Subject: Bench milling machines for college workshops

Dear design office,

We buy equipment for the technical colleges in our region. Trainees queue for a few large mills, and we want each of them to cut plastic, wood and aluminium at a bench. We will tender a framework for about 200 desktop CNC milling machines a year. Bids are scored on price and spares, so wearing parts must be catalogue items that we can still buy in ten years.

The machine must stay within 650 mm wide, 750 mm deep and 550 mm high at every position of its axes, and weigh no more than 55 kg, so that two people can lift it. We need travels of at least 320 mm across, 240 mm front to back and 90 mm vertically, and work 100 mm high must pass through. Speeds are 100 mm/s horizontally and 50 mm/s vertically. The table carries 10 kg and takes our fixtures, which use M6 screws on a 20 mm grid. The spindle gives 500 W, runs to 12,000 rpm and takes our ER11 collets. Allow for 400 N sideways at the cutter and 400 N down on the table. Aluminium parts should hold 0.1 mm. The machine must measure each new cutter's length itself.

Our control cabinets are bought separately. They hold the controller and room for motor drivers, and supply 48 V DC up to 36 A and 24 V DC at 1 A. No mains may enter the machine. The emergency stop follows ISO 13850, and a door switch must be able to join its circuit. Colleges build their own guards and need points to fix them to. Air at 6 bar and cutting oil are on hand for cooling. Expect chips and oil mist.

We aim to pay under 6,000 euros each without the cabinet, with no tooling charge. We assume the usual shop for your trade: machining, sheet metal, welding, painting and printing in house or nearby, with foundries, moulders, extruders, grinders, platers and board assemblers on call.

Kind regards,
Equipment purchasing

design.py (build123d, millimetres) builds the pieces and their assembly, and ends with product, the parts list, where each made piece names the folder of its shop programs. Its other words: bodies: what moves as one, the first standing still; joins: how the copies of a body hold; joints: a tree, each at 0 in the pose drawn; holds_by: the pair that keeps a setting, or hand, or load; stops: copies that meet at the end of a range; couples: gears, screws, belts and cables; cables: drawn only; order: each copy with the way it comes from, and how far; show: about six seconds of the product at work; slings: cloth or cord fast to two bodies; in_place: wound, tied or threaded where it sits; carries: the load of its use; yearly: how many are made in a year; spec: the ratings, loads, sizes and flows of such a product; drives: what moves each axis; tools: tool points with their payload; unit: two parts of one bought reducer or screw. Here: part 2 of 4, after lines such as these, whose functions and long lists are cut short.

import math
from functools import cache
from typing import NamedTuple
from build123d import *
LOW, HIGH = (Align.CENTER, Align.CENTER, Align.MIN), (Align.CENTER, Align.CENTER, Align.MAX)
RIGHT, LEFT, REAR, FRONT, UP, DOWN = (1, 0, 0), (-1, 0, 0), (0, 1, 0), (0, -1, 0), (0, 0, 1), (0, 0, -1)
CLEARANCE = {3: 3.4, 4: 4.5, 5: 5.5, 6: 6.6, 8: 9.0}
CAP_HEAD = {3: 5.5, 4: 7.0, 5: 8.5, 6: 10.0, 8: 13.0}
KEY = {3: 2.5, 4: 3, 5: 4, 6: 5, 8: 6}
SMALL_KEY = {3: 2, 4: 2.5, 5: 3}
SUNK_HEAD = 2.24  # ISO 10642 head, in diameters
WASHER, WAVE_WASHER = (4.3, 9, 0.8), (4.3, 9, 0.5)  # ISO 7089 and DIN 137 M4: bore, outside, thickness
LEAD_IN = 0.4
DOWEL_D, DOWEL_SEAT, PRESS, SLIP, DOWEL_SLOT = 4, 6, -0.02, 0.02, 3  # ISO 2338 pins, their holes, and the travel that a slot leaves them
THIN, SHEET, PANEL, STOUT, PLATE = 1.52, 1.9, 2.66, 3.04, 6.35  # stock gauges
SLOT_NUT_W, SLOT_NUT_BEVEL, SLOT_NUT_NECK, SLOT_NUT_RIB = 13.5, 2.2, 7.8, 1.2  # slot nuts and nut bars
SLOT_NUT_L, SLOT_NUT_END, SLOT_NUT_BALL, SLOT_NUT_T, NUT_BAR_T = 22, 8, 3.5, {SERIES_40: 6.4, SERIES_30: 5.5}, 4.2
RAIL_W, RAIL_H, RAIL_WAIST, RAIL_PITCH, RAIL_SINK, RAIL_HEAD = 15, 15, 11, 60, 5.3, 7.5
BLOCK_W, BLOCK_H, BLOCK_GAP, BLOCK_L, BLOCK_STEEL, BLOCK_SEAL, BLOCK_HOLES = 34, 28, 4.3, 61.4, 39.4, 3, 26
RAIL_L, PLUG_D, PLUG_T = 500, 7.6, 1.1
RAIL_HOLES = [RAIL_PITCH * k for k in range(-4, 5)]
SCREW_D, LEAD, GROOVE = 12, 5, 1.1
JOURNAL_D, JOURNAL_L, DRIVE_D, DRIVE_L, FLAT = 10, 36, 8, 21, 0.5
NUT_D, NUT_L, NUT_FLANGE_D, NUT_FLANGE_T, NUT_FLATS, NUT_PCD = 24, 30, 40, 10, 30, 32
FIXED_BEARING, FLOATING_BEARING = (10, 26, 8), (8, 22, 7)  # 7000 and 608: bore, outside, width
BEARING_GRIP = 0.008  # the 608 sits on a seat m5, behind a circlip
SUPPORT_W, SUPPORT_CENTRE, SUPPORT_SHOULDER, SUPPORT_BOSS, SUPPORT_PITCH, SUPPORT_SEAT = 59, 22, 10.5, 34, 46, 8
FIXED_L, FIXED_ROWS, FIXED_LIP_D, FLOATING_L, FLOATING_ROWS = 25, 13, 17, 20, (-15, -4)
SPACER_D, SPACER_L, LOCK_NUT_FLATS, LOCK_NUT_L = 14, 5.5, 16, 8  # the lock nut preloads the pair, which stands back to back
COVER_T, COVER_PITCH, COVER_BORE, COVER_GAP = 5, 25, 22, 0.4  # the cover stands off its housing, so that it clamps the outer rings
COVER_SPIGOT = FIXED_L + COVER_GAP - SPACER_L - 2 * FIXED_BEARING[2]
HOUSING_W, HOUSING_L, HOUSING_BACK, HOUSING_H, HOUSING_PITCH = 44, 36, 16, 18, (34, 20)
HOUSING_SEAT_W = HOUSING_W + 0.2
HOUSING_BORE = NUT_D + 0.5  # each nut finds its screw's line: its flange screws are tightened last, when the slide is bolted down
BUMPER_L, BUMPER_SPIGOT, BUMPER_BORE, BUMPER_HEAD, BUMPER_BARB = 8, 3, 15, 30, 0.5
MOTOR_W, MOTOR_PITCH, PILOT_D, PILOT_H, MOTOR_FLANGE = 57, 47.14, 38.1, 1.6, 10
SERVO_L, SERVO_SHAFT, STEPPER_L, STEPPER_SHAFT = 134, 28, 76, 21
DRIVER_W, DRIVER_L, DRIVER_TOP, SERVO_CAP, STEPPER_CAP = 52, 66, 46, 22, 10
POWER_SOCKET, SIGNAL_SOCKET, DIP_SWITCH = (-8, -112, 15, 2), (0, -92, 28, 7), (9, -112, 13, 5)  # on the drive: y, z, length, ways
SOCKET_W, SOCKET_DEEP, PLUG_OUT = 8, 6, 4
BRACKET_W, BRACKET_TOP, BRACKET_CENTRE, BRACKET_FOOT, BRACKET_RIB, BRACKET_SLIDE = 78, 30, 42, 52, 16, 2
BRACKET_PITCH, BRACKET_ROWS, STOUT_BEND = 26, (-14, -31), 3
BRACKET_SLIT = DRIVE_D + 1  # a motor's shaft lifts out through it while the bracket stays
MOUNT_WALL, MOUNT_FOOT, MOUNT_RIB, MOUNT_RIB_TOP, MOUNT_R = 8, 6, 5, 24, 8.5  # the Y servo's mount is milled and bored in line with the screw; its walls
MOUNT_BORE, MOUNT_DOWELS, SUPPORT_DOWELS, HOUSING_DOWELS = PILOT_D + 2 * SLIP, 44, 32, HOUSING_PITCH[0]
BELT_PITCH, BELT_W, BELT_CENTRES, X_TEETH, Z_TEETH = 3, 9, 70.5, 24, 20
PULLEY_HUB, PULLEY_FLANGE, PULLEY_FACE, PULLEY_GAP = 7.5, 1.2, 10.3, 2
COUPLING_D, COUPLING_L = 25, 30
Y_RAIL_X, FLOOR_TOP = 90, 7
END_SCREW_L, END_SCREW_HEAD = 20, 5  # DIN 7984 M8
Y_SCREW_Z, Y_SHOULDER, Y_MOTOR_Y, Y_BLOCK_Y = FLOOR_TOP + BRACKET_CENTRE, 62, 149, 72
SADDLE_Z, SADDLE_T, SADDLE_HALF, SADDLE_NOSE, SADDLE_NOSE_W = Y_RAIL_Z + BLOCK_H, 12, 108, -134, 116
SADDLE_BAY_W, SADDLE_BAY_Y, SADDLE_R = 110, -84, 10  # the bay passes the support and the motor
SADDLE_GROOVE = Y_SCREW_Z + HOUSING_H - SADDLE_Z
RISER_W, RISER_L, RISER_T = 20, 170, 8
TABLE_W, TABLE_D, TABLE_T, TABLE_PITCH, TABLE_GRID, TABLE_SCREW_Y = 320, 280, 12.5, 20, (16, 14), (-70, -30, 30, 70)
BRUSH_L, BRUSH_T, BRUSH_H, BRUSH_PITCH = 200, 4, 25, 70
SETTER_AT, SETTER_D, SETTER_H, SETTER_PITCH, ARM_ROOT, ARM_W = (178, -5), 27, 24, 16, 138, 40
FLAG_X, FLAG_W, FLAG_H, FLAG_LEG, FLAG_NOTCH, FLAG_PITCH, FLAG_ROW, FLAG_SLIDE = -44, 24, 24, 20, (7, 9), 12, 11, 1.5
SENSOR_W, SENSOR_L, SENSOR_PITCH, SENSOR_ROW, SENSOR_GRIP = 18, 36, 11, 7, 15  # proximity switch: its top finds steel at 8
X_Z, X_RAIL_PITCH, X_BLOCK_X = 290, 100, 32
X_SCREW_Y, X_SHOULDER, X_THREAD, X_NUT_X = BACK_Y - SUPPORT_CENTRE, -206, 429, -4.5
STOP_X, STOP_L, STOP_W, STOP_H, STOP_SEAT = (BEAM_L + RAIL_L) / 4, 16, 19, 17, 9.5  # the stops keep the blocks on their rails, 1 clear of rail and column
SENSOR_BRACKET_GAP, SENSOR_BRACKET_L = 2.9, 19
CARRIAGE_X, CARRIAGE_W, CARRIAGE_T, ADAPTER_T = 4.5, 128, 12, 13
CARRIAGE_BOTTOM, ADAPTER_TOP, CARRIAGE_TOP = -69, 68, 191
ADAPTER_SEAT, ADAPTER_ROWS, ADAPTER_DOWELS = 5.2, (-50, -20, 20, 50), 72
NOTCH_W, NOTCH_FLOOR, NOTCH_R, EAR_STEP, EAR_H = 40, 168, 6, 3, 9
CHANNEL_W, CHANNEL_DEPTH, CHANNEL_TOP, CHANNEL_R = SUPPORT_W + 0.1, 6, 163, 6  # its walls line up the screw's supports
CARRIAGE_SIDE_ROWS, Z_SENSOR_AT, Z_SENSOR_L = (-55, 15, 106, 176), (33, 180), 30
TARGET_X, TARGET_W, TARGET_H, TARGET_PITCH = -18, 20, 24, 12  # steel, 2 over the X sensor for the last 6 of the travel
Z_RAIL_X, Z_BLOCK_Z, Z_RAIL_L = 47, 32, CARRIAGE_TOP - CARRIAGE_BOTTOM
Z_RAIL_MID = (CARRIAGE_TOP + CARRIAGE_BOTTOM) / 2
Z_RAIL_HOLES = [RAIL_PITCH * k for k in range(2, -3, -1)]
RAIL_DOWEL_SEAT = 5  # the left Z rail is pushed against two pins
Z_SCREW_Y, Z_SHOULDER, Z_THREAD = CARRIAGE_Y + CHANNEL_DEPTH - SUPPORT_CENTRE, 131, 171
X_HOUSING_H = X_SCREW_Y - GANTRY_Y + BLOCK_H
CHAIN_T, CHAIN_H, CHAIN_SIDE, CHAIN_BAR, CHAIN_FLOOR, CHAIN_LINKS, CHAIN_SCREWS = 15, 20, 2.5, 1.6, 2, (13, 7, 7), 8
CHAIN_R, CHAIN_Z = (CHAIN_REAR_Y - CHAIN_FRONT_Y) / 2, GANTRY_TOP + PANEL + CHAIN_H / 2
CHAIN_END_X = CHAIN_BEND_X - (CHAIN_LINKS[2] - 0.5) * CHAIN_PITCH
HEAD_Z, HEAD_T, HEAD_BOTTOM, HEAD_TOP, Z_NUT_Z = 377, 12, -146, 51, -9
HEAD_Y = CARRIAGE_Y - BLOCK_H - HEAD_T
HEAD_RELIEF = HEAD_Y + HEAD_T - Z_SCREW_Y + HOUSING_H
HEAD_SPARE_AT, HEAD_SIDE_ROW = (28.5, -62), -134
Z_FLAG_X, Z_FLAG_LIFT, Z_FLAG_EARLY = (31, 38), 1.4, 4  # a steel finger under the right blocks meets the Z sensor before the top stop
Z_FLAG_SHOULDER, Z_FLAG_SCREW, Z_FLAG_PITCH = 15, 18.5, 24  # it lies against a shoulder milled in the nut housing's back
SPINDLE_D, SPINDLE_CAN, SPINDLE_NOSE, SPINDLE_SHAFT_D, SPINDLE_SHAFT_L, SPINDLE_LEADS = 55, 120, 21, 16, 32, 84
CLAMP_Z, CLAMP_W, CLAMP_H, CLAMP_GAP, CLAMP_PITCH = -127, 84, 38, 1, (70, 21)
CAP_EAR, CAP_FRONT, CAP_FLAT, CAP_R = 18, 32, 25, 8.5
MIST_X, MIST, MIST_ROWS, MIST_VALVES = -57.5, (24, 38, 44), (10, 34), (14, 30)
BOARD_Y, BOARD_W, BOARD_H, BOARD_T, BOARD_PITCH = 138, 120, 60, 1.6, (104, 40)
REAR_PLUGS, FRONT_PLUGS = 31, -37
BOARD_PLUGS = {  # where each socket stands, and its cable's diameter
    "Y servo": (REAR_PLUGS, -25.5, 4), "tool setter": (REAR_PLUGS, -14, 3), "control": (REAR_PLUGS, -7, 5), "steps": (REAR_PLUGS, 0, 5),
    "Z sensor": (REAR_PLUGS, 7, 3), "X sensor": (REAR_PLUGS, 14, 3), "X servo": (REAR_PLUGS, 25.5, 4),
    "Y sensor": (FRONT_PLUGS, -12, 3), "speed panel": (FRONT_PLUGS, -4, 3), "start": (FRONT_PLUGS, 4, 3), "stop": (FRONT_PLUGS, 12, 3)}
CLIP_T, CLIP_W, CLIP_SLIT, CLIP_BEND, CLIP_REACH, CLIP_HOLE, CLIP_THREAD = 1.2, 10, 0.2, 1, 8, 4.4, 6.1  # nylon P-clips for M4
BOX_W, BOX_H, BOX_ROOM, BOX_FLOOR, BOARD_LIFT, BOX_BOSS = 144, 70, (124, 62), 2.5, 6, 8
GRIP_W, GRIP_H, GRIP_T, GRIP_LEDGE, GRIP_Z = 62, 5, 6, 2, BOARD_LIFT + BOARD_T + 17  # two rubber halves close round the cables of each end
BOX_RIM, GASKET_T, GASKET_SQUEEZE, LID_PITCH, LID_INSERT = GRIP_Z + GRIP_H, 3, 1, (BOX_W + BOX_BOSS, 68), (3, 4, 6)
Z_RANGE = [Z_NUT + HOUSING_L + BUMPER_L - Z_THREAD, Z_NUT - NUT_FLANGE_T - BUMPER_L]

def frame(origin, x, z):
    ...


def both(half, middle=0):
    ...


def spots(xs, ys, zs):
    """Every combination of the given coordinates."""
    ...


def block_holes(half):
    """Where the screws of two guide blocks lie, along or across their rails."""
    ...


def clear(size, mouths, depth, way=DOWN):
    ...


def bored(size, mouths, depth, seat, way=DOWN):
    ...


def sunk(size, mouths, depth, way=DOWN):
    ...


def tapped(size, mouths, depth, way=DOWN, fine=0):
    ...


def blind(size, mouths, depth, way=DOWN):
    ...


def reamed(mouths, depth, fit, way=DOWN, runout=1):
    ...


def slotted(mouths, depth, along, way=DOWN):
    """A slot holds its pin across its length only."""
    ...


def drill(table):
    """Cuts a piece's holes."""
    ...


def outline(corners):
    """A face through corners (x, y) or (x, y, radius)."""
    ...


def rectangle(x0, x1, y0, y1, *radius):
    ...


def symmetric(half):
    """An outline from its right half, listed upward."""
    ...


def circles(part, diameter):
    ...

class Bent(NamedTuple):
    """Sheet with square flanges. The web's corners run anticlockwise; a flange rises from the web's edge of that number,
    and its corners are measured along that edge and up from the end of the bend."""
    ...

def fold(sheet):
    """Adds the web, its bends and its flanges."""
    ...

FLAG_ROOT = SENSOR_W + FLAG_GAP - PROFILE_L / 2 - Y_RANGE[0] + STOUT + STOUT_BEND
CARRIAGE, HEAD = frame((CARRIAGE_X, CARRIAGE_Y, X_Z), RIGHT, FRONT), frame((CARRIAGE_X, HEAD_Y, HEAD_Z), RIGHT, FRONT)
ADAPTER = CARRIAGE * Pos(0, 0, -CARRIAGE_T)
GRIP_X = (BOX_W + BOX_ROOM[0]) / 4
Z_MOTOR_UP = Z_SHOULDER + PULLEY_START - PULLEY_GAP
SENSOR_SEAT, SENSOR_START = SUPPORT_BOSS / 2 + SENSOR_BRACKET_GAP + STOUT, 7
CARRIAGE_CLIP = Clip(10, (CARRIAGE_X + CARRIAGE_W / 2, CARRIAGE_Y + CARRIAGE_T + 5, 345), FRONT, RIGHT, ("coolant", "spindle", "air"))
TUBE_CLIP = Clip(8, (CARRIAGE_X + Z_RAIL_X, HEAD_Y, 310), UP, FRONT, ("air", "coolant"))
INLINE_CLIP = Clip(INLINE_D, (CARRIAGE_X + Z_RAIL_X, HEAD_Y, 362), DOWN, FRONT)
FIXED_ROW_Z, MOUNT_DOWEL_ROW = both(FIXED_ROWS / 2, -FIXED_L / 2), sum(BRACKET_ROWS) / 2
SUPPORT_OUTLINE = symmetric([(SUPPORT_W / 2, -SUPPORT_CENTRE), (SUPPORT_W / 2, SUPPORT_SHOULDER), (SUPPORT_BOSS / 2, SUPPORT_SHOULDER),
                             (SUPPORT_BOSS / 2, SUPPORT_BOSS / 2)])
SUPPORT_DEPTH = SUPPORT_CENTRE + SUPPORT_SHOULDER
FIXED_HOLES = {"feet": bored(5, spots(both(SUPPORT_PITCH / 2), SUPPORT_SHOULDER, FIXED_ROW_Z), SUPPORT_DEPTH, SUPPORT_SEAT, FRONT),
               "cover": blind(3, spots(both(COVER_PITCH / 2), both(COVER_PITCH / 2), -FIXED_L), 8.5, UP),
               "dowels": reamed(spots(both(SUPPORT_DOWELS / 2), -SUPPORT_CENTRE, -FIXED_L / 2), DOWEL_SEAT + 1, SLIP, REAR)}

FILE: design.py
FLOATING_HOLES = {"feet": bored(5, spots(both(SUPPORT_PITCH / 2), SUPPORT_SHOULDER, FLOATING_L / 2), SUPPORT_DEPTH, SUPPORT_SEAT, FRONT),
                  "face": clear(4, spots(both(SUPPORT_PITCH / 2), FLOATING_ROWS, 0), FLOATING_L, UP)}


def make_fixed_housing():
    with BuildPart() as housing:
        extrude(outline(SUPPORT_OUTLINE), -FIXED_L)
        Hole(FIXED_LIP_D / 2)
        with Locations((0, 0, -SPACER_L)):  # seat of two bearings 7000, H7
            Cylinder(FIXED_BEARING[1] / 2, FIXED_L, align=HIGH, mode=Mode.SUBTRACT)
        Cylinder(NUT_D / 2, BUMPER_SPIGOT, align=HIGH, mode=Mode.SUBTRACT)  # seat of a bumper
        chamfer([circles(housing, FIXED_BEARING[1]).sort_by(Axis.Z)[0], circles(housing, NUT_D).sort_by(Axis.Z)[-1]], LEAD_IN)
        drill(FIXED_HOLES)
    return housing.part


def make_floating_housing():
    with BuildPart() as housing:
        extrude(outline(SUPPORT_OUTLINE), FLOATING_L)
        Hole(FLOATING_BEARING[1] / 2)  # seat of a bearing 608, H7; its outer ring may slide
        chamfer(circles(housing, FLOATING_BEARING[1]), LEAD_IN)
        drill(FLOATING_HOLES)
    return housing.part


COVER_OUTLINE = rectangle(*both(SUPPORT_BOSS / 2), *both(SUPPORT_BOSS / 2), 2)
COVER_SPIGOT_D = FIXED_BEARING[1] - 0.1
COVER_HOLES = {"housing": clear(3, spots(both(COVER_PITCH / 2), both(COVER_PITCH / 2), -COVER_T), COVER_T, UP)}


def make_bearing_cover():
    with BuildPart() as cover:
        extrude(outline(COVER_OUTLINE), -COVER_T)
        Cylinder(COVER_SPIGOT_D / 2, COVER_SPIGOT, align=LOW)
        chamfer(circles(cover, COVER_SPIGOT_D).sort_by(Axis.Z)[-1], LEAD_IN)
        Hole(COVER_BORE / 2)
        drill(COVER_HOLES)
    return cover.part


SPACER_BORE = JOURNAL_D + 0.1


def make_spacer_ring():
    with BuildPart() as ring:
        Cylinder(SPACER_D / 2, SPACER_L, align=LOW)
        Hole(SPACER_BORE / 2)
    return ring.part


NUT_BOLTS = [tuple(Vector(NUT_PCD / 2, 0).rotate(Axis.Z, angle)) for angle in (0, 45, 135, 180, 225, 315)]
HOUSING_ROWS = both(HOUSING_PITCH[1] / 2, HOUSING_L / 2)


def housing_outline(height):
    return rectangle(*both(HOUSING_W / 2), -HOUSING_BACK, height)


def housing_holes(height):
    return {"flange": blind(4, NUT_BOLTS, 11.5, UP), "slide": blind(4, spots(both(HOUSING_PITCH[0] / 2), height, HOUSING_ROWS), 11.5, FRONT)}


X_HOUSING_HOLES = housing_holes(X_HOUSING_H)
Y_HOUSING_HOLES = {**housing_holes(HOUSING_H), "dowels": reamed(spots(both(HOUSING_DOWELS / 2), HOUSING_H, HOUSING_L / 2), DOWEL_SEAT + 1, SLIP, FRONT)}
Z_FLAG_SEAT, Z_FLAG_ROWS = Z_FLAG_LIFT + THIN - HOUSING_BACK, both(Z_FLAG_PITCH / 2, HOUSING_L / 2)
Z_HOUSING_HOLES = {**housing_holes(HOUSING_H), "flag": blind(3, spots(Z_FLAG_SCREW, Z_FLAG_SEAT, Z_FLAG_ROWS), 5.5, REAR)}


def nut_housing(height, holes):
    with BuildPart() as housing:
        extrude(outline(housing_outline(height)), HOUSING_L)
        Hole(HOUSING_BORE / 2)
        chamfer(circles(housing, HOUSING_BORE), LEAD_IN)
        drill(holes)
    return housing.part


def make_nut_housing():
    return nut_housing(HOUSING_H, Y_HOUSING_HOLES)


def make_z_nut_housing():
    with BuildPart() as housing:
        extrude(outline(housing_outline(HOUSING_H)), HOUSING_L)
        extrude(outline(rectangle(Z_FLAG_SHOULDER, HOUSING_W / 2, -HOUSING_BACK, Z_FLAG_SEAT)), HOUSING_L, mode=Mode.SUBTRACT)
        Hole(HOUSING_BORE / 2)
        chamfer(circles(housing, HOUSING_BORE), LEAD_IN)
        drill(Z_HOUSING_HOLES)
    return housing.part


def make_x_nut_housing():
    return nut_housing(X_HOUSING_H, X_HOUSING_HOLES)


def bracket_sheet():
    """The motor's face, with the foot and two ribs that close on it."""
    rise, relief, gap = STOUT + STOUT_BEND, 3, 0.5  # the ribs are welded to the foot across this gap; the beads aren't drawn
    half, bottom, top = BRACKET_W / 2 - rise, rise - BRACKET_CENTRE, BRACKET_TOP - BRACKET_RIB
    reach, foot_w, rib_l = BRACKET_FOOT + STOUT - rise, 2 * (half - relief), top - bottom - relief
    wing, toe = rise + relief, STOUT_BEND + relief - gap
    foot = [(0, 0), (foot_w, 0), (foot_w, relief), (foot_w + wing, relief), (foot_w + wing, reach), (-wing, reach), (-wing, relief), (0, relief)]
    rib = [(0, 0), (rib_l, 0), (rib_l, 7), (-toe + 4, reach), (-toe, reach), (-toe, relief), (0, relief)]
    web = symmetric([(half - relief, bottom), (half - relief, bottom + relief), (half, bottom + relief), (half, top), (half, top + relief),
                     (BRACKET_W / 2, top + relief), (BRACKET_W / 2, BRACKET_TOP), (BRACKET_SLIT / 2, BRACKET_TOP), (BRACKET_SLIT / 2, PILOT_D / 2)])
    return Bent(STOUT, STOUT_BEND, web, {2: rib, 14: [(rib_l - u, v) for u, v in [rib[1], rib[0], *rib[:1:-1]]], 17: foot})


def pilot_slot():
    with BuildSketch() as slot:
        SlotCenterToCenter(2 * BRACKET_SLIDE, PILOT_D + 0.5, rotation=90)
    return slot.sketch.face()


BRACKET = bracket_sheet()
BRACKET_HOLES = {"foot": clear(5, spots(both(BRACKET_PITCH / 2), STOUT - BRACKET_CENTRE, [STOUT - z for z in BRACKET_ROWS]), STOUT, FRONT)}


def make_motor_bracket():
    with BuildPart() as bracket:
        fold(BRACKET)
        with BuildSketch():  # the NEMA 23 face, slotted to tighten the belt
            add(pilot_slot())
            with GridLocations(MOTOR_PITCH, MOTOR_PITCH, 2, 2):
                SlotCenterToCenter(2 * BRACKET_SLIDE, CLEARANCE[4], rotation=90)
        extrude(amount=STOUT, mode=Mode.SUBTRACT)
        drill(BRACKET_HOLES)
    return bracket.part


MOUNT_FLOOR = MOUNT_FOOT - BRACKET_CENTRE
MOUNT_OUTLINE = rectangle(*both(BRACKET_W / 2), -BRACKET_CENTRE, BRACKET_TOP)
MOUNT_POCKET = rectangle(*both(BRACKET_W / 2 - MOUNT_RIB), MOUNT_FLOOR, BRACKET_TOP + 2 * MOUNT_R, MOUNT_R)
MOUNT_HOLES = {"motor": clear(4, spots(both(MOTOR_PITCH / 2), both(MOTOR_PITCH / 2), MOUNT_WALL), MOUNT_WALL),
               "foot": clear(5, spots(both(BRACKET_PITCH / 2), MOUNT_FLOOR, BRACKET_ROWS), MOUNT_FOOT, FRONT),
               "dowels": reamed(spots(both(MOUNT_DOWELS / 2), -BRACKET_CENTRE, MOUNT_DOWEL_ROW), MOUNT_FOOT, SLIP, REAR, runout=0)}


def make_y_motor_mount():
    side = [(-BRACKET_CENTRE, MOUNT_WALL), (-BRACKET_CENTRE, -BRACKET_FOOT), (MOUNT_FLOOR, -BRACKET_FOOT), (MOUNT_RIB_TOP, 0), (BRACKET_TOP, 0), (BRACKET_TOP, MOUNT_WALL)]
    with BuildPart() as mount:
        extrude(Plane.YZ * outline(side), BRACKET_W / 2, both=True)
        extrude(outline(MOUNT_POCKET), -BRACKET_FOOT, mode=Mode.SUBTRACT)
        with Locations((0, 0, MOUNT_WALL)):  # centres the pilot of the NEMA 23 face
            Hole(MOUNT_BORE / 2, MOUNT_WALL)
        chamfer(circles(mount, MOUNT_BORE).sort_by(Axis.Z)[0], LEAD_IN)
        drill(MOUNT_HOLES)
    return mount.part


SENSOR_BRACKET_TOP = SUPPORT_BOSS / 2 + SENSOR_BRACKET_GAP - STOUT_BEND
SENSOR_SHEET = Bent(STOUT, STOUT_BEND, symmetric([(8, 11), (8, 7.5), (SUPPORT_BOSS / 2, 7.5), (SUPPORT_BOSS / 2, SENSOR_BRACKET_TOP)]),
                    {3: rectangle(0, SUPPORT_BOSS, 0, SENSOR_BRACKET_L)})
SENSOR_BRACKET_HOLES = {"cover": clear(3, spots(both(COVER_PITCH / 2), COVER_PITCH / 2, 0), STOUT, UP),
                        "sensor": tapped(3, spots(both(SENSOR_PITCH / 2), SENSOR_SEAT, SENSOR_START + SENSOR_ROW), STOUT, FRONT)}


def make_sensor_bracket():
    with BuildPart() as bracket:
        fold(SENSOR_SHEET)
        drill(SENSOR_BRACKET_HOLES)
    return bracket.part


# ---------------------------------------------------------------- table
SADDLE_CHAMFER = -SADDLE_HALF - SADDLE_NOSE
SADDLE_OUTLINE = symmetric([(SADDLE_NOSE_W / 2, SADDLE_NOSE), (SADDLE_NOSE_W / 2 + SADDLE_CHAMFER, -SADDLE_HALF, SADDLE_R), (SADDLE_HALF, -SADDLE_HALF),
                            (SADDLE_HALF, SADDLE_HALF), (SADDLE_BAY_W / 2, SADDLE_HALF), (SADDLE_BAY_W / 2, SADDLE_BAY_Y, SADDLE_R)])
SADDLE_HOLES = {
    "blocks": bored(4, spots(block_holes(Y_RAIL_X), block_holes(Y_BLOCK_Y), SADDLE_T), SADDLE_T, 4.2),
    "nut": clear(4, spots(both(HOUSING_PITCH[0] / 2), [SADDLE_NOSE + y for y in HOUSING_ROWS], SADDLE_T), SADDLE_T),
    "table": tapped(5, spots(both(Y_RAIL_X), TABLE_SCREW_Y, SADDLE_T), SADDLE_T),
    "table dowels": reamed(spots(both(Y_RAIL_X), 0, SADDLE_T), DOWEL_SEAT, PRESS),
    "nut dowels": reamed(spots(both(HOUSING_DOWELS / 2), SADDLE_NOSE + HOUSING_L / 2, SADDLE_GROOVE), DOWEL_SEAT, PRESS, UP),
    "flag": blind(3, spots(both(FLAG_PITCH / 2, FLAG_X), FLAG_ROOT + FLAG_ROW, 0), 6.5, UP),
    "left brush": blind(3, spots(-SADDLE_HALF, both(BRUSH_PITCH / 2), SADDLE_T / 2), 7, RIGHT),
    "right brush": blind(3, spots(SADDLE_HALF, both(BRUSH_PITCH / 2), SADDLE_T / 2), 7, LEFT)}


def make_saddle():
    with BuildPart() as saddle:
        extrude(outline(SADDLE_OUTLINE), SADDLE_T)
        Box(HOUSING_SEAT_W, -2 * SADDLE_NOSE, SADDLE_GROOVE, align=LOW, mode=Mode.SUBTRACT)
        drill(SADDLE_HOLES)
    return saddle.part


RISER_OUTLINE = rectangle(*both(RISER_W / 2), *both(RISER_L / 2))
RISER_HOLES = {"table": clear(5, spots(0, TABLE_SCREW_Y, RISER_T), RISER_T), "dowel": reamed(spots(0, 0, RISER_T), RISER_T, SLIP, runout=0)}


def make_table_riser():
    with BuildPart() as riser:
        extrude(outline(RISER_OUTLINE), RISER_T)
        drill(RISER_HOLES)
    return riser.part


TABLE_OUTLINE = rectangle(*both(TABLE_W / 2), *both(TABLE_D / 2))
TABLE_LINES = [[(k - (count - 1) / 2) * TABLE_PITCH for k in range(count)] for count in TABLE_GRID]
TABLE_SCREWS = spots(both(Y_RAIL_X), TABLE_SCREW_Y, TABLE_T)
TABLE_BETWEEN = [[v + TABLE_PITCH / 2 for v in lines[:-1]] for lines in TABLE_LINES]
TABLE_HOLES = {"grid": tapped(6, [at for at in spots(*TABLE_LINES, TABLE_T) + spots(*TABLE_BETWEEN, TABLE_T) if at not in TABLE_SCREWS], TABLE_T),
               "saddle": sunk(5, TABLE_SCREWS, TABLE_T),
               "left dowel": reamed(spots(-Y_RAIL_X, 0, 0), DOWEL_SEAT + 1, SLIP, UP),
               "right dowel": slotted(spots(Y_RAIL_X, 0, 0), DOWEL_SEAT + 1, RIGHT, UP)}


def make_table():
    with BuildPart() as table:
        extrude(outline(TABLE_OUTLINE), TABLE_T)
        drill(TABLE_HOLES)
    return table.part


ARM_HOLES = {"table": clear(6, spots(TABLE_LINES[0][-1], both(TABLE_PITCH / 2), 0), PLATE, UP),
             "setter": clear(3, spots(SETTER_AT[0], both(SETTER_PITCH / 2, SETTER_AT[1]), 0), PLATE, UP)}
SETTER_LEAD_D = 5


def make_setter_arm():
    with BuildPart() as arm:
        with BuildSketch():
            add(outline(rectangle(ARM_ROOT, TABLE_W / 2 + 4, *both(ARM_W / 2), 3)))
            add(outline(rectangle(TABLE_W / 2, SETTER_AT[0], *both(SETTER_D / 2, SETTER_AT[1]))))
            with Locations(SETTER_AT):
                Circle(SETTER_D / 2)
                Circle(SETTER_LEAD_D / 2, mode=Mode.SUBTRACT)
        extrude(amount=PLATE)
        drill(ARM_HOLES)
    return arm.part


FLAG_DROP = FLAG_H - STOUT - STOUT_BEND
FLAG_SHEET = Bent(STOUT, STOUT_BEND, rectangle(*both(FLAG_W / 2), 0, FLAG_LEG),
                  {0: [(0, 0), (FLAG_W, 0), (FLAG_W, FLAG_DROP - FLAG_NOTCH[1]), (FLAG_W - FLAG_NOTCH[0], FLAG_DROP - FLAG_NOTCH[1]),
                       (FLAG_W - FLAG_NOTCH[0], FLAG_DROP), (0, FLAG_DROP)]})
FLAG_HOLES = {"saddle": clear(3, spots(both(FLAG_PITCH / 2), FLAG_ROW, STOUT), STOUT)}


def make_home_flag():
    with BuildPart() as flag:
        fold(FLAG_SHEET)
        with BuildSketch():  # set to its gap from the Y sensor while the table stands at its buffer
            with Locations(*spots(both(FLAG_PITCH / 2), FLAG_ROW, 0)):
                SlotCenterToCenter(2 * FLAG_SLIDE, CLEARANCE[3], rotation=90)
        extrude(amount=STOUT, mode=Mode.SUBTRACT)
    return flag.part


# ---------------------------------------------------------------- carriage and head
CARRIAGE_OUTLINE = symmetric([(CARRIAGE_W / 2, CARRIAGE_BOTTOM), (CARRIAGE_W / 2, CARRIAGE_TOP), (NOTCH_W / 2, CARRIAGE_TOP), (NOTCH_W / 2, NOTCH_FLOOR, NOTCH_R)])
EAR_CUTS = [rectangle(*both(10, side * (CARRIAGE_W / 2 - EAR_STEP + 10)), CARRIAGE_TOP - EAR_H, CARRIAGE_TOP + 10, EAR_STEP - 0.1) for side in (-1, 1)]
CHANNEL = rectangle(*both(CHANNEL_W / 2), CARRIAGE_BOTTOM - 20, CHANNEL_TOP, CHANNEL_R)
Z_RAIL_ROWS = [Z_RAIL_MID + y for y in Z_RAIL_HOLES]
CHANNEL_FLOOR = CARRIAGE_T - CHANNEL_DEPTH
CARRIAGE_HOLES = {
    "adapter": bored(5, spots(both(Z_RAIL_X), ADAPTER_ROWS, 0), CARRIAGE_T, 5.5),
    "adapter dowels": reamed(spots(both(ADAPTER_DOWELS / 2), 0, -CARRIAGE_T), DOWEL_SEAT + 1, SLIP, UP),
    "rails": tapped(4, spots(both(Z_RAIL_X), Z_RAIL_ROWS, 0), CARRIAGE_T),
    "rail dowels": reamed(spots((RAIL_W + DOWEL_D) / 2 - Z_RAIL_X, [Z_RAIL_ROWS[0], Z_RAIL_ROWS[-1]], 0), RAIL_DOWEL_SEAT, PRESS),
    "supports": tapped(5, spots(both(SUPPORT_PITCH / 2), [Z_SHOULDER - z for z in (*FIXED_ROW_Z, Z_THREAD + FLOATING_L / 2)], -CHANNEL_DEPTH), CHANNEL_FLOOR),
    "bracket": tapped(5, spots(both(BRACKET_PITCH / 2), [Z_MOTOR_UP + z for z in BRACKET_ROWS], -CHANNEL_DEPTH), CHANNEL_FLOOR),
    "sensor": tapped(8, spots(*Z_SENSOR_AT, 0), CARRIAGE_T, fine=1),
    "chain": blind(3, spots(CHAIN_END_X - CARRIAGE_X, both(CHAIN_SCREWS / 2, CHAIN_Z - X_Z), -CARRIAGE_T), 7.5, UP),
    "left side": blind(3, spots(-CARRIAGE_W / 2, CARRIAGE_SIDE_ROWS, -CARRIAGE_T / 2), 6, RIGHT),
    "right side": blind(3, spots(CARRIAGE_W / 2, CARRIAGE_SIDE_ROWS, -CARRIAGE_T / 2), 6, LEFT)}


def make_carriage():
    with BuildPart() as carriage:
        extrude(outline(CARRIAGE_OUTLINE), -CARRIAGE_T)
        extrude([outline(cut) for cut in EAR_CUTS], -CARRIAGE_T, mode=Mode.SUBTRACT)
        extrude(outline(CHANNEL), -CHANNEL_DEPTH, mode=Mode.SUBTRACT)
        drill(CARRIAGE_HOLES)
    return carriage.part


ADAPTER_OUTLINE = rectangle(*both(CARRIAGE_W / 2), CARRIAGE_BOTTOM, ADAPTER_TOP)
ADAPTER_HOLES = {
    "blocks": bored(4, spots(block_holes(X_BLOCK_X), block_holes(X_RAIL_PITCH / 2), 0), ADAPTER_T, ADAPTER_SEAT),
    "nut": bored(4, spots([X_NUT_X + x for x in HOUSING_ROWS], both(HOUSING_PITCH[0] / 2), 0), ADAPTER_T, ADAPTER_SEAT),
    "carriage": tapped(5, spots(both(Z_RAIL_X), ADAPTER_ROWS, 0), ADAPTER_T),
    "dowels": reamed(spots(both(ADAPTER_DOWELS / 2), 0, 0), DOWEL_SEAT, PRESS),
    "target": blind(3, spots(TARGET_X, both(TARGET_PITCH / 2), -ADAPTER_T), 6, UP),
    "clip": blind(4, [CARRIAGE_CLIP.hole(ADAPTER)], CLIP_THREAD, LEFT)}


def make_adapter_plate():
    """Lies on the X blocks, under the top cover, and carries the carriage."""
    with BuildPart() as plate:
        extrude(outline(ADAPTER_OUTLINE), -ADAPTER_T)
        drill(ADAPTER_HOLES)
    return plate.part


TARGET_HOLES = {"carriage": sunk(3, spots(0, both(TARGET_PITCH / 2), STOUT), STOUT)}


def make_x_target():
    with BuildPart() as target:
        extrude(outline(rectangle(*both(TARGET_W / 2), *both(TARGET_H / 2), 2)), STOUT)
        drill(TARGET_HOLES)
    return target.part


Z_FLAG_TIP = X_Z + Z_SENSOR_AT[1] - HEAD_Z - Z_RANGE[1] + Z_FLAG_EARLY
Z_FLAG_LOW, Z_FLAG_HIGH = both(HOUSING_L / 2 - 1, Z_NUT_Z - HOUSING_L / 2)
Z_FLAG_OUTLINE = [(Z_FLAG_SHOULDER, Z_FLAG_LOW), (Z_FLAG_X[1], Z_FLAG_LOW, 2), (Z_FLAG_X[1], Z_FLAG_TIP), (Z_FLAG_X[0], Z_FLAG_TIP), (Z_FLAG_X[0], Z_FLAG_HIGH, 3),
                  (Z_FLAG_SHOULDER, Z_FLAG_HIGH)]
Z_FLAG_HOLES = {"housing": clear(3, spots(Z_FLAG_SCREW, [Z_NUT_Z - y for y in Z_FLAG_ROWS], 0), THIN, UP)}


def make_z_flag():
    with BuildPart() as flag:
        extrude(outline(Z_FLAG_OUTLINE), THIN)
        drill(Z_FLAG_HOLES)
    return flag.part


HEAD_OUTLINE = rectangle(*both(CARRIAGE_W / 2), HEAD_BOTTOM, HEAD_TOP)
CLAMP_ROWS = both(CLAMP_PITCH[1] / 2, CLAMP_H / 2)
HEAD_HOLES = {
    "blocks": clear(4, spots(block_holes(Z_RAIL_X), block_holes(Z_BLOCK_Z), 0), HEAD_T),
    "nut": clear(4, spots(both(HOUSING_PITCH[0] / 2), [Z_NUT_Z - y for y in HOUSING_ROWS], 0), HEAD_T),
    "clamp": bored(6, spots(both(CLAMP_PITCH[0] / 2), [CLAMP_Z + y for y in CLAMP_ROWS], -HEAD_T), HEAD_T, 6.5, UP),
    "dowels": reamed(spots(both(CLAMP_PITCH[0] / 2), CLAMP_Z + CLAMP_H / 2, 0), DOWEL_SEAT, PRESS),
    "mister": clear(4, spots(MIST_X, [CLAMP_Z + y for y in MIST_ROWS], -HEAD_T), HEAD_T, UP),
    "spare": tapped(5, spots(both(HEAD_SPARE_AT[0]), HEAD_SPARE_AT[1], 0), HEAD_T),
    "clips": tapped(4, [clip.hole(HEAD) for clip in (TUBE_CLIP, INLINE_CLIP)], HEAD_T),
    "left side": blind(4, spots(-CARRIAGE_W / 2, HEAD_SIDE_ROW, -HEAD_T / 2), 8, RIGHT),
    "right side": blind(4, spots(CARRIAGE_W / 2, HEAD_SIDE_ROW, -HEAD_T / 2), 8, LEFT)}


def make_z_plate():
    with BuildPart() as plate:
        extrude(outline(HEAD_OUTLINE), -HEAD_T)
        with Locations((0, 0, HEAD_RELIEF - HEAD_T)):  # seats the nut housing and passes the screw's supports
            Box(HOUSING_SEAT_W, -2 * HEAD_BOTTOM, HEAD_RELIEF, align=HIGH, mode=Mode.SUBTRACT)
        drill(HEAD_HOLES)
    return plate.part


CLAMP_BODY_HOLES = {"screws": tapped(6, spots(both(CLAMP_PITCH[0] / 2), HEAD_Y, CLAMP_ROWS), HEAD_Y - CLAMP_GAP / 2, FRONT),
                    "dowels": reamed(spots(both(CLAMP_PITCH[0] / 2), HEAD_Y, CLAMP_H / 2), DOWEL_SEAT + 1, SLIP, FRONT)}
CLAMP_CAP_HOLES = {"screws": clear(6, spots(both(CLAMP_PITCH[0] / 2), -CAP_EAR, CLAMP_ROWS), CAP_EAR, REAR)}
CLAMP_BODY_OUTLINE = rectangle(*both(CLAMP_W / 2), CLAMP_GAP / 2, HEAD_Y)

CLAMP_CAP_OUTLINE = symmetric([(CAP_FLAT / 2, -CAP_FRONT), (CAP_FLAT / 2 + CAP_FRONT - CAP_EAR, -CAP_EAR, CAP_R), (CLAMP_W / 2, -CAP_EAR),
                               (CLAMP_W / 2, -CLAMP_GAP / 2)])


def clamp_half(corners, holes):
    with BuildPart() as half:
        with BuildSketch():
            add(outline(corners))
            Circle(SPINDLE_D / 2, mode=Mode.SUBTRACT)
        extrude(amount=CLAMP_H)
        drill(holes)
    return half.part


def make_clamp_body():
    return clamp_half(CLAMP_BODY_OUTLINE, CLAMP_BODY_HOLES)


def make_clamp_cap():
    return clamp_half(CLAMP_CAP_OUTLINE, CLAMP_CAP_HOLES)


# ---------------------------------------------------------------- interface board
BOARD_SCREWS = spots(both(BOARD_PITCH[0] / 2), both(BOARD_PITCH[1] / 2), 0)
BOARD_R, BOARD_HOLE = 2, 3.2
BOARD_HOLES = {"profile": clear(3, spots(both(BOARD_PITCH[0] / 2), both(BOARD_PITCH[1] / 2), BOARD_LIFT), BOARD_LIFT)}
LID_HOLES = {"box": clear(3, spots(both(LID_PITCH[0] / 2), both(LID_PITCH[1] / 2), PANEL), PANEL)}
BOX_OUTLINE, BOX_INSIDE = rectangle(*both(BOX_W / 2), *both(BOX_H / 2), 2), rectangle(*both(BOX_ROOM[0] / 2), *both(BOX_ROOM[1] / 2), 2)


def make_interface_board():
    with BuildPart() as board:
        with BuildSketch():
            RectangleRounded(BOARD_W, BOARD_H, BOARD_R)
            with Locations(*BOARD_SCREWS):
                Circle(BOARD_HOLE / 2, mode=Mode.SUBTRACT)
        extrude(amount=BOARD_T)
    return board.part


def make_board_box():
    """The lid is drawn down on four posts, which set the gasket's squeeze."""
    top, corners = BOX_RIM + GASKET_T - GASKET_SQUEEZE, spots(both(LID_PITCH[0] / 2), both(LID_PITCH[1] / 2), 0)
    with BuildPart() as box:
        extrude(outline(BOX_OUTLINE), BOX_RIM)
        with Locations(*spots(both(BOX_W / 2), both(BOX_H / 2 - 2), 0)):
            Box(BOX_BOSS, 4, BOX_RIM, align=LOW)
        with Locations(*corners):
            Cylinder(BOX_BOSS / 2, top, align=LOW)
        with Locations(*[(x, y, top) for x, y, _ in corners]):
            Hole(LID_INSERT[1] / 2, LID_INSERT[2] + 2)
        extrude(Pos(0, 0, BOX_FLOOR) * outline(BOX_INSIDE), BOX_RIM, mode=Mode.SUBTRACT)
        with Locations(*BOARD_SCREWS):
            Cylinder(BOX_BOSS / 2, BOARD_LIFT, align=LOW)
        with Locations(*spots(both(GRIP_X), 0, GRIP_Z - GRIP_H)):  # seats of the cord grips
            Box(GRIP_T, GRIP_W, 2 * GRIP_H, align=LOW, mode=Mode.SUBTRACT)
        with Locations((0, 0, GRIP_Z - GRIP_H + GRIP_LEDGE)):  # the cables drop in with their plugs on
            Box(BOX_W, GRIP_W - 2 * GRIP_LEDGE, 2 * GRIP_H, align=LOW, mode=Mode.SUBTRACT)
        drill(BOARD_HOLES)
    return box.part


def cord_grip(column):
    """One half: it lies below the cables of one row of sockets, or above them."""
    with BuildPart() as grip:
        with BuildSketch():
            Rectangle(GRIP_W, GRIP_H, align=(Align.CENTER, Align.MAX))
            for _, across, d in (plug for plug in BOARD_PLUGS.values() if plug[0] == column):
                with Locations((across, 0)):
                    Circle(d / 2 - 0.05, mode=Mode.SUBTRACT)
        extrude(amount=GRIP_T)
    return grip.part


def make_rear_cord_grip():
    return cord_grip(REAR_PLUGS)


def make_front_cord_grip():
    return cord_grip(FRONT_PLUGS)


def make_lid_gasket():
    with BuildPart() as gasket:
        with BuildSketch():
            add(outline(BOX_OUTLINE))
            add(outline(BOX_INSIDE), mode=Mode.SUBTRACT)
        extrude(amount=GASKET_T)
    return gasket.part


def make_box_lid():
    with BuildPart() as lid:
        with BuildSketch():
            RectangleRounded(*[pitch + BOX_BOSS for pitch in LID_PITCH], BOX_BOSS / 2)
        extrude(amount=PANEL)
        drill(LID_HOLES)
    return lid.part


# ---------------------------------------------------------------- bought: fasteners
def socket(across, top, depth):
    extrude(Pos(0, 0, top) * outline([tuple(Vector(across / math.sqrt(3), 0).rotate(Axis.Z, 60 * k))[:2] for k in range(6)]), -depth, mode=Mode.SUBTRACT)


def hexagon(across, z, height):
    extrude(Pos(0, 0, z) * outline([tuple(Vector(0, across / math.sqrt(3)).rotate(Axis.Z, 60 * k))[:2] for k in range(6)]), height)


@cache
def make_cap_screw(size, length):  # ISO 4762
    with BuildPart() as screw:
        Cylinder(CAP_HEAD[size] / 2, size, align=LOW)
        chamfer(screw.edges().sort_by(Axis.Z)[-1], 0.09 * size)
        Cylinder(size / 2, length, align=HIGH)
        socket(KEY[size], size, 0.55 * size)
    return screw.part


def make_end_screw():  # DIN 7984 M8
    with BuildPart() as screw:
        Cylinder(CAP_HEAD[8] / 2, END_SCREW_HEAD, align=LOW)
        chamfer(screw.edges().sort_by(Axis.Z)[-1], 0.7)
        Cylinder(4, END_SCREW_L, align=HIGH)
        socket(5, END_SCREW_HEAD, 3.8)
    return screw.part


@cache
def make_button_screw(size, length):  # ISO 7380
    with BuildPart() as screw:
        with BuildSketch(Plane.XZ):
            with BuildLine():
                Polyline((0.4 * size, 0.55 * size), (0, 0.55 * size), (0, -length), (size / 2, -length), (size / 2, 0), (0.95 * size, 0), (0.95 * size, 0.08 * size))
                RadiusArc((0.4 * size, 0.55 * size), (0.95 * size, 0.08 * size), 1.1 * size)
            make_face()
        revolve(axis=Axis.Z)
        socket(SMALL_KEY[size], 0.55 * size, 0.35 * size)
    return screw.part


@cache
def make_sunk_screw(size, length):  # ISO 10642
    with BuildPart() as screw:
        Cone(size / 2, SUNK_HEAD * size / 2, (SUNK_HEAD - 1) * size / 2, align=HIGH)
        Cylinder(size / 2, length, align=HIGH)
        socket(SMALL_KEY[size], 0, 0.4 * size)
    return screw.part


@cache
def make_dowel(length):  # ISO 2338
    with BuildPart() as pin:
        Cylinder(DOWEL_D / 2, length, align=LOW)
        chamfer(pin.edges().filter_by(GeomType.CIRCLE), 0.3)
    return pin.part


def slot_nut_section(thick):
    """The shoulders are at z = 0, and the slot runs along x."""
    half, neck = SLOT_NUT_W / 2, SLOT_NUT_NECK / 2
    return Plane.YZ * outline(symmetric([(half - SLOT_NUT_BEVEL, -thick), (half, SLOT_NUT_BEVEL - thick), (half, 0), (neck, 0), (neck, SLOT_NUT_RIB)]))


@cache
def make_slot_nut(size, series):
    """A sprung ball presses on the slot's floor and keeps the nut where it is put."""
    _, lip, _, _, floor = series
    with BuildPart() as nut:
        extrude(Pos(-SLOT_NUT_END) * slot_nut_section(SLOT_NUT_T[series]), SLOT_NUT_L)
        with Locations((SLOT_NUT_L - SLOT_NUT_END - SLOT_NUT_BALL, 0, lip - floor + SLOT_NUT_BALL / 2)):
            Sphere(SLOT_NUT_BALL / 2)
        Hole(size / 2, 12)
    return nut.part


X_BAR_HOLES = [*RAIL_HOLES, *both(STOP_X)]


def make_nut_bar(length, holes):
    """One slot nut for all the screws of a rail."""
    with BuildPart() as bar:
        extrude(slot_nut_section(NUT_BAR_T), length / 2, both=True)
        with Locations(*spots(holes, 0, SLOT_NUT_RIB)):
            Hole(2)
    return bar.part


@cache
def make_sleeve(bore, outside, length):
    with BuildPart() as sleeve:
        Cylinder(outside / 2, length, align=LOW)
        Hole(bore / 2)
    return sleeve.part


@cache
def make_insert():
    bore, outside, length = LID_INSERT
    with BuildPart() as bush:
        Cylinder(outside / 2, length, align=HIGH)
        Hole(bore / 2)
    return bush.part


@cache
def make_thin_nut(size, across, height):
    with BuildPart() as nut:
        hexagon(across, 0, height)
        Hole(size / 2)
    return nut.part


def make_stop_nut():  # ISO 10511 M3
    with BuildPart() as nut:
        hexagon(5.5, 0, 2.4)
        Cylinder(2.6, 4, align=LOW)
        chamfer(nut.edges().sort_by(Axis.Z)[-1], 0.4)
        Hole(1.5)
    return nut.part


@cache
def make_clip(bore):
    """Drawn closed: the bundle runs along y above the origin, and the screw is toward +x."""
    loop, bend, end = (bore + CLIP_T) / 2, CLIP_BEND + CLIP_T / 2, bore / 2 + CLIP_REACH + CLIP_W / 2
    middle, upper = bore / 2 + CLIP_T, 1.5 * CLIP_T + CLIP_SLIT
    fall = math.degrees(math.asin((middle - upper - bend) / (loop + bend)))
    knee = (loop + bend) * math.cos(math.radians(fall))
    with BuildPart() as clip:
        with BuildLine(Plane.XZ) as band:
            Line((end, CLIP_T / 2), (0, CLIP_T / 2))
            CenterArc((0, middle), loop, -90, -270 - fall)
            CenterArc((knee, upper + bend), bend, 180 - fall, 90 + fall)
            Line((knee, upper), (end, upper))
        with BuildSketch(Plane((end, 0, CLIP_T / 2), x_dir=REAR, z_dir=LEFT)):
            Rectangle(CLIP_W, CLIP_T)
        sweep(path=band.line)
        with Locations((bore / 2 + CLIP_REACH, 0)):
            Hole(CLIP_HOLE / 2, CLIP_W)
        fillet(clip.edges().filter_by(Axis.Z).group_by(Axis.X)[-1], 0.4 * CLIP_W)
    return clip.part


LUG_W, LUG_T, LUG_END, LUG_BARREL, LUG_BORE, LUG_CRIMP = 8, 1.6, 14, 4.2, 2.6, 7


def make_earth_lug():
    with BuildPart() as lug:
        with BuildSketch():
            Circle(LUG_W / 2)
            with Locations((LUG_W / 4, 0)):
                Rectangle(LUG_W / 2 + 0.2, LUG_W)
            Circle(WASHER[0] / 2, mode=Mode.SUBTRACT)
        extrude(amount=LUG_T)
        for along, width, height, radius in ((LUG_W / 2, LUG_W, LUG_T, 0.2 * LUG_T), (LUG_END - LUG_CRIMP, LUG_BARREL, LUG_BARREL, LUG_BARREL / 2 - 0.02)):
            with BuildSketch(Plane.YZ.offset(along)):
                with Locations((0, height / 2)):
                    RectangleRounded(width, height, radius)
        loft()
        with Locations(frame((LUG_END, 0, LUG_BARREL / 2), UP, RIGHT)):
            Cylinder(LUG_BARREL / 2, LUG_CRIMP, align=HIGH)
            Hole(LUG_BORE / 2, LUG_CRIMP)
        with Locations((LUG_END - LUG_CRIMP + 1.3, 0, LUG_BARREL)):
            Hole(0.8, LUG_BARREL / 2)
    return lug.part


# ---------------------------------------------------------------- bought: guides
def rail_section(play=0.0):
    w, n, h = RAIL_W / 2 + play, RAIL_WAIST / 2 + play, RAIL_H
    return Plane.YZ * outline(symmetric([(w, -play), (w, h * 0.45), (n, h * 0.58), (n, h * 0.68), (w, h * 0.8), (w, h * 0.95 + play), (w - h * 0.05, h + play)]))


def make_rail(length, holes):
    with BuildPart() as rail:
        extrude(rail_section(), length / 2, both=True)
        with Locations(*spots(holes, 0, RAIL_H)):
            CounterBoreHole(CLEARANCE[4] / 2, RAIL_HEAD / 2, RAIL_SINK)
    return rail.part


def make_rail_plug():
    with BuildPart() as plug:
        Cone(RAIL_HEAD / 2 - 0.05, PLUG_D / 2, PLUG_T, align=HIGH)
    return plug.part


BLOCK_THREADS = tapped(4, spots(both(BLOCK_HOLES / 2), both(BLOCK_HOLES / 2), BLOCK_H), 5)


def make_guide_block():
    with BuildPart() as block:
        with Locations((0, 0, BLOCK_GAP)):
            Box(BLOCK_STEEL, BLOCK_W, BLOCK_H - BLOCK_GAP, align=LOW)
        chamfer(block.edges().filter_by(Axis.X).group_by(Axis.Z)[-1], 0.5)
        extrude(rail_section(0.05), BLOCK_L, both=True, mode=Mode.SUBTRACT)
        drill({"slide": BLOCK_THREADS})
    return block.part


def make_block_caps():
    """The two plastic caps that turn the balls, with their grease ports."""
    length = (BLOCK_L - BLOCK_STEEL) / 2 - BLOCK_SEAL
    with BuildPart() as caps:
        with Locations(*spots(both((BLOCK_STEEL + length) / 2), 0, BLOCK_GAP)):
            Box(length, BLOCK_W - 0.6, BLOCK_H - BLOCK_GAP - 1, align=LOW)
        extrude(rail_section(0.15), BLOCK_L, both=True, mode=Mode.SUBTRACT)
        with Locations(*[Pos(at) * Rot(90, 0, 0) for at in spots(both((BLOCK_STEEL + length) / 2), both(BLOCK_W / 2), BLOCK_H - 7)]):
            Hole(1.5, 2.5)
    return caps.part


def make_block_seals():
    with BuildPart() as seals:
        with Locations(*spots(both((BLOCK_L - BLOCK_SEAL) / 2), 0, BLOCK_GAP)):
            Box(BLOCK_SEAL, BLOCK_W - 0.6, BLOCK_H - BLOCK_GAP - 1, align=LOW)
        extrude(rail_section(), BLOCK_L, both=True, mode=Mode.SUBTRACT)
        with Locations(*[Pos(at) * Rot(0, 90, 0) for at in spots(both(BLOCK_L / 2), 0, BLOCK_H - 7)]):
            Hole(2, BLOCK_SEAL)
    return seals.part


# ---------------------------------------------------------------- bought: screws, bearings and belts
@cache
def ball_track():
    """One right-handed turn of the rolled thread."""
    with BuildSketch() as section:
        with BuildLine():
            groove = [Vector(SCREW_D / 2 - GROOVE * math.cos(math.radians(0.9 * a)) * (abs(a) < 100), 0).rotate(Axis.Z, a) for a in range(-100, 101, 50)]
            Spline(*groove)
            ThreePointArc(groove[-1], (-SCREW_D / 2, 0), groove[0])
        make_face()
    return Solid.extrude_linear_with_rotation(section.sketch.face(), (0, 0, 0), (0, 0, LEAD), 360)


def make_ball_screw(length):
    turns = int((length - 2) // LEAD)
    land = (length - turns * LEAD) / 2
    flanks = ball_track().faces().filter_by(GeomType.PLANE, reverse=True)
    first, last = ball_track().faces().filter_by(GeomType.PLANE).sort_by(Axis.Z)
    thread = Solid(Shell([first, *[Pos(0, 0, k * LEAD) * flank for k in range(turns) for flank in flanks], Pos(0, 0, (turns - 1) * LEAD) * last]))
    with BuildPart() as screw:
        Cylinder(JOURNAL_D / 2, JOURNAL_L, align=HIGH)
        chamfer(screw.edges().sort_by(Axis.Z)[0], 0.5)
        Cylinder(DRIVE_D / 2, JOURNAL_L + DRIVE_L, align=HIGH)
        with Locations((0, 0, length)):
            Cylinder((FLOATING_BEARING[0] + BEARING_GRIP) / 2, FLOATING_BEARING[2] + 3, align=LOW)
        ends = screw.edges().filter_by(GeomType.CIRCLE).sort_by(Axis.Z)
        chamfer([ends[0], ends[-1]], 0.5)
        with Locations((DRIVE_D - FLAT, 0, -JOURNAL_L - 1)):
            Box(DRIVE_D, DRIVE_D, DRIVE_L, align=HIGH, mode=Mode.SUBTRACT)
        add(Pos(0, 0, length + FLOATING_BEARING[2]) * make_sleeve(7.6, 10, 0.9), mode=Mode.SUBTRACT)  # groove for a circlip DIN 471
        with Locations((0, 0, 0), (0, 0, length - land)):
            Cylinder(SCREW_D / 2 + 0.02, land, align=LOW)
        add(Pos(0, 0, land) * thread, clean=False)
    return screw.part


def make_ball_nut():
    with BuildPart() as nut:
        Cylinder(NUT_FLANGE_D / 2, NUT_FLANGE_T, align=HIGH)
        Box(NUT_FLANGE_D + 1, NUT_FLATS, NUT_FLANGE_T, align=HIGH, mode=Mode.INTERSECT)
        with Locations(*NUT_BOLTS):
            Hole(CLEARANCE[4] / 2)
        Cylinder(NUT_D / 2, NUT_L, align=LOW)
        chamfer(nut.edges().filter_by(GeomType.CIRCLE).sort_by(Axis.Z)[-1], 0.8)
        Hole(SCREW_D / 2 + 0.2, NUT_L)
        with Locations((0, 0, -NUT_FLANGE_T), (0, 0, NUT_L)):  # seats of the wipers
            Hole(9, 1)
    return nut.part


def make_inner_ring(bearing):
    bore, outside, width = bearing
    return make_sleeve(bore, bore + 0.32 * (outside - bore), width)


def make_outer_ring(bearing):
    """Outer ring with the balls and shields."""
    bore, outside, width = bearing
    with BuildPart() as ring:
        Cylinder(outside / 2, width, align=LOW)
        chamfer(ring.edges().filter_by(GeomType.CIRCLE), 0.3)
        Hole((bore + 0.32 * (outside - bore)) / 2 + 0.1)
        with Locations((0, 0, 0), (0, 0, width)):
            Hole(outside / 2 - 0.13 * (outside - bore), 0.4)
    return ring.part


def make_lock_nut():
    with BuildPart() as nut:
        hexagon(LOCK_NUT_FLATS, 0, LOCK_NUT_L)
        Hole(JOURNAL_D / 2)
        with Locations(Pos(LOCK_NUT_FLATS / 2, 0, 2.4) * Rot(0, 90, 0)):  # the socket of its set screw, which presses a brass pad on the thread
            CounterBoreHole(0.8, 1.5, 0.3, 1.5)
    return nut.part


def make_circlip():
    with BuildPart() as clip:
        with BuildSketch():
            with Locations((0, 0.3)):
                Circle(5)
            with Locations((0, -4.6)):
                RectangleRounded(6.6, 4.4, 1)
            Circle(3.8, mode=Mode.SUBTRACT)
            Rectangle(1.8, 10, align=(Align.CENTER, Align.MAX), mode=Mode.SUBTRACT)
            with Locations((-2.1, -5.3), (2.1, -5.3)):
                Circle(0.6, mode=Mode.SUBTRACT)
        extrude(amount=0.8)
    return clip.part


def bumper(seat, head):
    """Its spigot is a barb, larger than the seat."""
    with BuildPart() as ring:
        Cylinder(head / 2, BUMPER_L, align=LOW)
        with Locations((0, 0, -0.8)):
            Cylinder((seat - BUMPER_BARB) / 2, 0.8, align=LOW)
            Cone((seat - BUMPER_BARB) / 2, (seat + BUMPER_BARB) / 2, BUMPER_SPIGOT - 0.8, align=HIGH)
        Hole(BUMPER_BORE / 2)
    return ring.part


def make_bumper():
    return bumper(NUT_D, NUT_D + BUMPER_BARB)


def make_end_bumper():
    return bumper(HOUSING_BORE, BUMPER_HEAD)


def pitch_radius(teeth):
    return teeth * BELT_PITCH / (2 * math.pi)


def hub_radius(teeth):
    return round(pitch_radius(teeth) - 2.5)


SET_SCREWS, SET_SCREW_L = ((0, DRIVE_D / 2 - FLAT), (90, DRIVE_D / 2)), 3  # one bears on the flat


def make_pulley(teeth):
    tips = pitch_radius(teeth) - 0.38
    with BuildPart() as pulley:
        with BuildSketch(Plane.XY.offset(PULLEY_HUB + PULLEY_FLANGE)):
            Circle(tips)
            with PolarLocations(tips, teeth):
                Polygon((0.3, 1.25), (-0.9, 0.85), (-1.28, 0.4), (-1.28, -0.4), (-0.9, -0.85), (0.3, -1.25), align=None, mode=Mode.SUBTRACT)
        extrude(amount=PULLEY_FACE)
        Cylinder(hub_radius(teeth), PULLEY_HUB, align=LOW)
        with Locations((0, 0, PULLEY_HUB), (0, 0, PULLEY_HUB + PULLEY_FLANGE + PULLEY_FACE)):
            Cylinder(tips + 2.3, PULLEY_FLANGE, align=LOW)
        Hole(DRIVE_D / 2)
        with Locations(*[Rot(0, 0, turn) * Pos(0, 0, PULLEY_HUB / 2) * Rot(0, 90, 0) for turn, _ in SET_SCREWS]):
            Cylinder(1.5, tips, align=LOW, mode=Mode.SUBTRACT)
    return pulley.part


def make_set_screw():  # ISO 4026
    with BuildPart() as screw:
        Cylinder(1.5, SET_SCREW_L, align=HIGH)
        chamfer(screw.edges().sort_by(Axis.Z)[0], 0.36)
        socket(1.5, 0, 1.2)
    return screw.part


def belt_teeth(teeth):
    return round(2 * BELT_CENTRES / BELT_PITCH) + teeth


def make_belt(teeth):
    radius = pitch_radius(teeth)
    half = BELT_CENTRES + math.pi * radius

    def point(along, out):
        turn = max(along % half - BELT_CENTRES, 0) / radius
        x, y = min(along % half, BELT_CENTRES) + (radius + out) * math.sin(turn), (radius + out) * math.cos(turn)
        return (x, y) if along < half else (BELT_CENTRES - x, -y)

    tooth = ((-1.05, -0.38), (-0.4, -1.5), (0.4, -1.5), (1.05, -0.38))
    with BuildPart() as belt:
        with BuildSketch():
            with Locations((BELT_CENTRES / 2, 0)):
                SlotCenterToCenter(BELT_CENTRES, 2 * radius + 1.6)
            add(outline([point((k + 0.5) * BELT_PITCH + u, out) for k in range(belt_teeth(teeth)) for u, out in tooth]), mode=Mode.SUBTRACT)
        extrude(amount=BELT_W / 2, both=True)
    return belt.part


def make_coupling():
    """Backlash-free coupling with two slit clamp hubs and their screws."""
    with BuildPart() as coupling:
        Cylinder(COUPLING_D / 2, COUPLING_L)
        chamfer(coupling.edges().filter_by(GeomType.CIRCLE), 0.5)
        Hole(DRIVE_D / 2)
        with Locations(*spots(0, 0, (-4.5, -0.5, 3.5))):
            add(make_sleeve(COUPLING_D - 6, COUPLING_D + 1, 1), mode=Mode.SUBTRACT)
        with Locations(*spots(0, COUPLING_D / 2, both(COUPLING_L / 2))):
            Box(1, COUPLING_D, 18, mode=Mode.SUBTRACT)
        with Locations(*[Pos(0, 8, z) * Rot(0, 90, 0) for z in both(COUPLING_L / 2 - 4.5)]):
            Cylinder(1.5, 8)
        with Locations(*[Pos(10, 8, z) * Rot(0, 90, 0) for z in both(COUPLING_L / 2 - 4.5)]):
            Hole(3, 4)
    return coupling.part


# ---------------------------------------------------------------- bought: motors and spindle
MOTOR_THREADS = tapped(4, spots(both(MOTOR_PITCH / 2), both(MOTOR_PITCH / 2), 0), MOTOR_FLANGE)
SHAFT_ROOT = 8


def motor_section():
    with BuildSketch() as section:
        Rectangle(MOTOR_W, MOTOR_W)
        with GridLocations(MOTOR_W, MOTOR_W, 2, 2):
            RectangleRounded(15, 15, 4, mode=Mode.SUBTRACT)
    return section.sketch.face()


def make_motor_flange():
    with BuildPart() as flange:
        Box(MOTOR_W, MOTOR_W, MOTOR_FLANGE, align=HIGH)
        fillet(flange.edges().filter_by(Axis.Z), 3)
        Cylinder(PILOT_D / 2, PILOT_H, align=LOW)
        with Locations((0, 0, PILOT_H)):
            CounterBoreHole(DRIVE_D / 2 + 0.05, 8, 0.6, PILOT_H + SHAFT_ROOT + 0.2)
        drill({"bracket": MOTOR_THREADS})
    return flange.part


def plug_section(length):
    """One cut corner keys a plug; the power plug and the signal plug differ in length and pitch."""
    x, y = length / 2, SOCKET_W / 2
    return outline([(-x, -y), (x, -y), (x, y - 2), (x - 2, y), (-x, y)])


def make_servo_body():
    """Stator, encoder under its cap, and the drive with its power socket, signal socket, switches and two lamps."""
    face = lambda y, z: frame((DRIVER_TOP, y, z), REAR, RIGHT)
    with BuildPart() as body:
        with Locations((MOTOR_W / 2 - 6, 0, -SERVO_L)):
            Box(DRIVER_TOP - MOTOR_W / 2 + 6, DRIVER_W, DRIVER_L, align=(Align.MIN, Align.CENTER, Align.MIN))
        fillet(body.edges().filter_by(Axis.X).group_by(Axis.Z)[-1], 8)
        fillet(body.faces().sort_by(Axis.X)[-1].edges().filter_by(lambda e: e.center().Z > 1 - SERVO_L), 3)
        extrude(Pos(0, 0, -MOTOR_FLANGE) * motor_section(), MOTOR_FLANGE - SERVO_L)
        with BuildSketch(Plane.XY.offset(SERVO_CAP - SERVO_L)):  # seam of the encoder's housing
            Rectangle(MOTOR_W + 1, MOTOR_W + 1)
            with Locations((1, 0)):
                Rectangle(MOTOR_W + 1, MOTOR_W - 1, mode=Mode.SUBTRACT)
        extrude(amount=0.5, mode=Mode.SUBTRACT)
        with Locations(*[Pos(x, y, -SERVO_L) * Rot(180, 0, 0) for x in (-17, 17, DRIVER_TOP - 5) for y in both(21)]):
            add(make_button_screw(3, 3))
        for y, z, length, _ in (POWER_SOCKET, SIGNAL_SOCKET):
            extrude(face(y, z) * plug_section(length), -SOCKET_DEEP, mode=Mode.SUBTRACT)
        y, z, length, ways = DIP_SWITCH
        with Locations(face(y, z)):
            Box(length, SOCKET_W, 2, align=HIGH, mode=Mode.SUBTRACT)
            with Locations((0, 1, -2)), GridLocations(length / ways, 0, ways, 1):
                Box(1.2, 2.5, 1.5, align=LOW)
        with Locations(*[face(y, 8 - SERVO_L) for y in both(3)]):
            Hole(1.5, 1)
    return body.part


def make_servo_plug(length, ways):
    with BuildPart() as plug:
        extrude(Pos(0, 0, -SOCKET_DEEP) * plug_section(length), SOCKET_DEEP + PLUG_OUT)
        chamfer(plug.edges().group_by(Axis.Z)[0], LEAD_IN)
        with Locations((0, 0, -SOCKET_DEEP)), GridLocations(length / (ways + 0.5), 0, ways, 1):
            Box(1.5, 1.5, 4, align=LOW, mode=Mode.SUBTRACT)
    return plug.part


STEPPER_PLUGS = spots(0, (-20, -8), -STEPPER_L - 6)  # angled plugs, of the phases and of the encoder


def make_stepper_body():
    with BuildPart() as body:
        extrude(Pos(0, 0, -MOTOR_FLANGE) * motor_section(), MOTOR_FLANGE + STEPPER_CAP - STEPPER_L)
        with BuildSketch(Plane.XY.offset(-STEPPER_L)):  # the encoder's cap
            Rectangle(MOTOR_W - 4, MOTOR_W - 4)
            with GridLocations(MOTOR_W, MOTOR_W, 2, 2):
                RectangleRounded(15, 15, 4, mode=Mode.SUBTRACT)
        extrude(amount=STEPPER_CAP)
        with Locations(*STEPPER_PLUGS):
            Box(20, 10, 12)
    return body.part
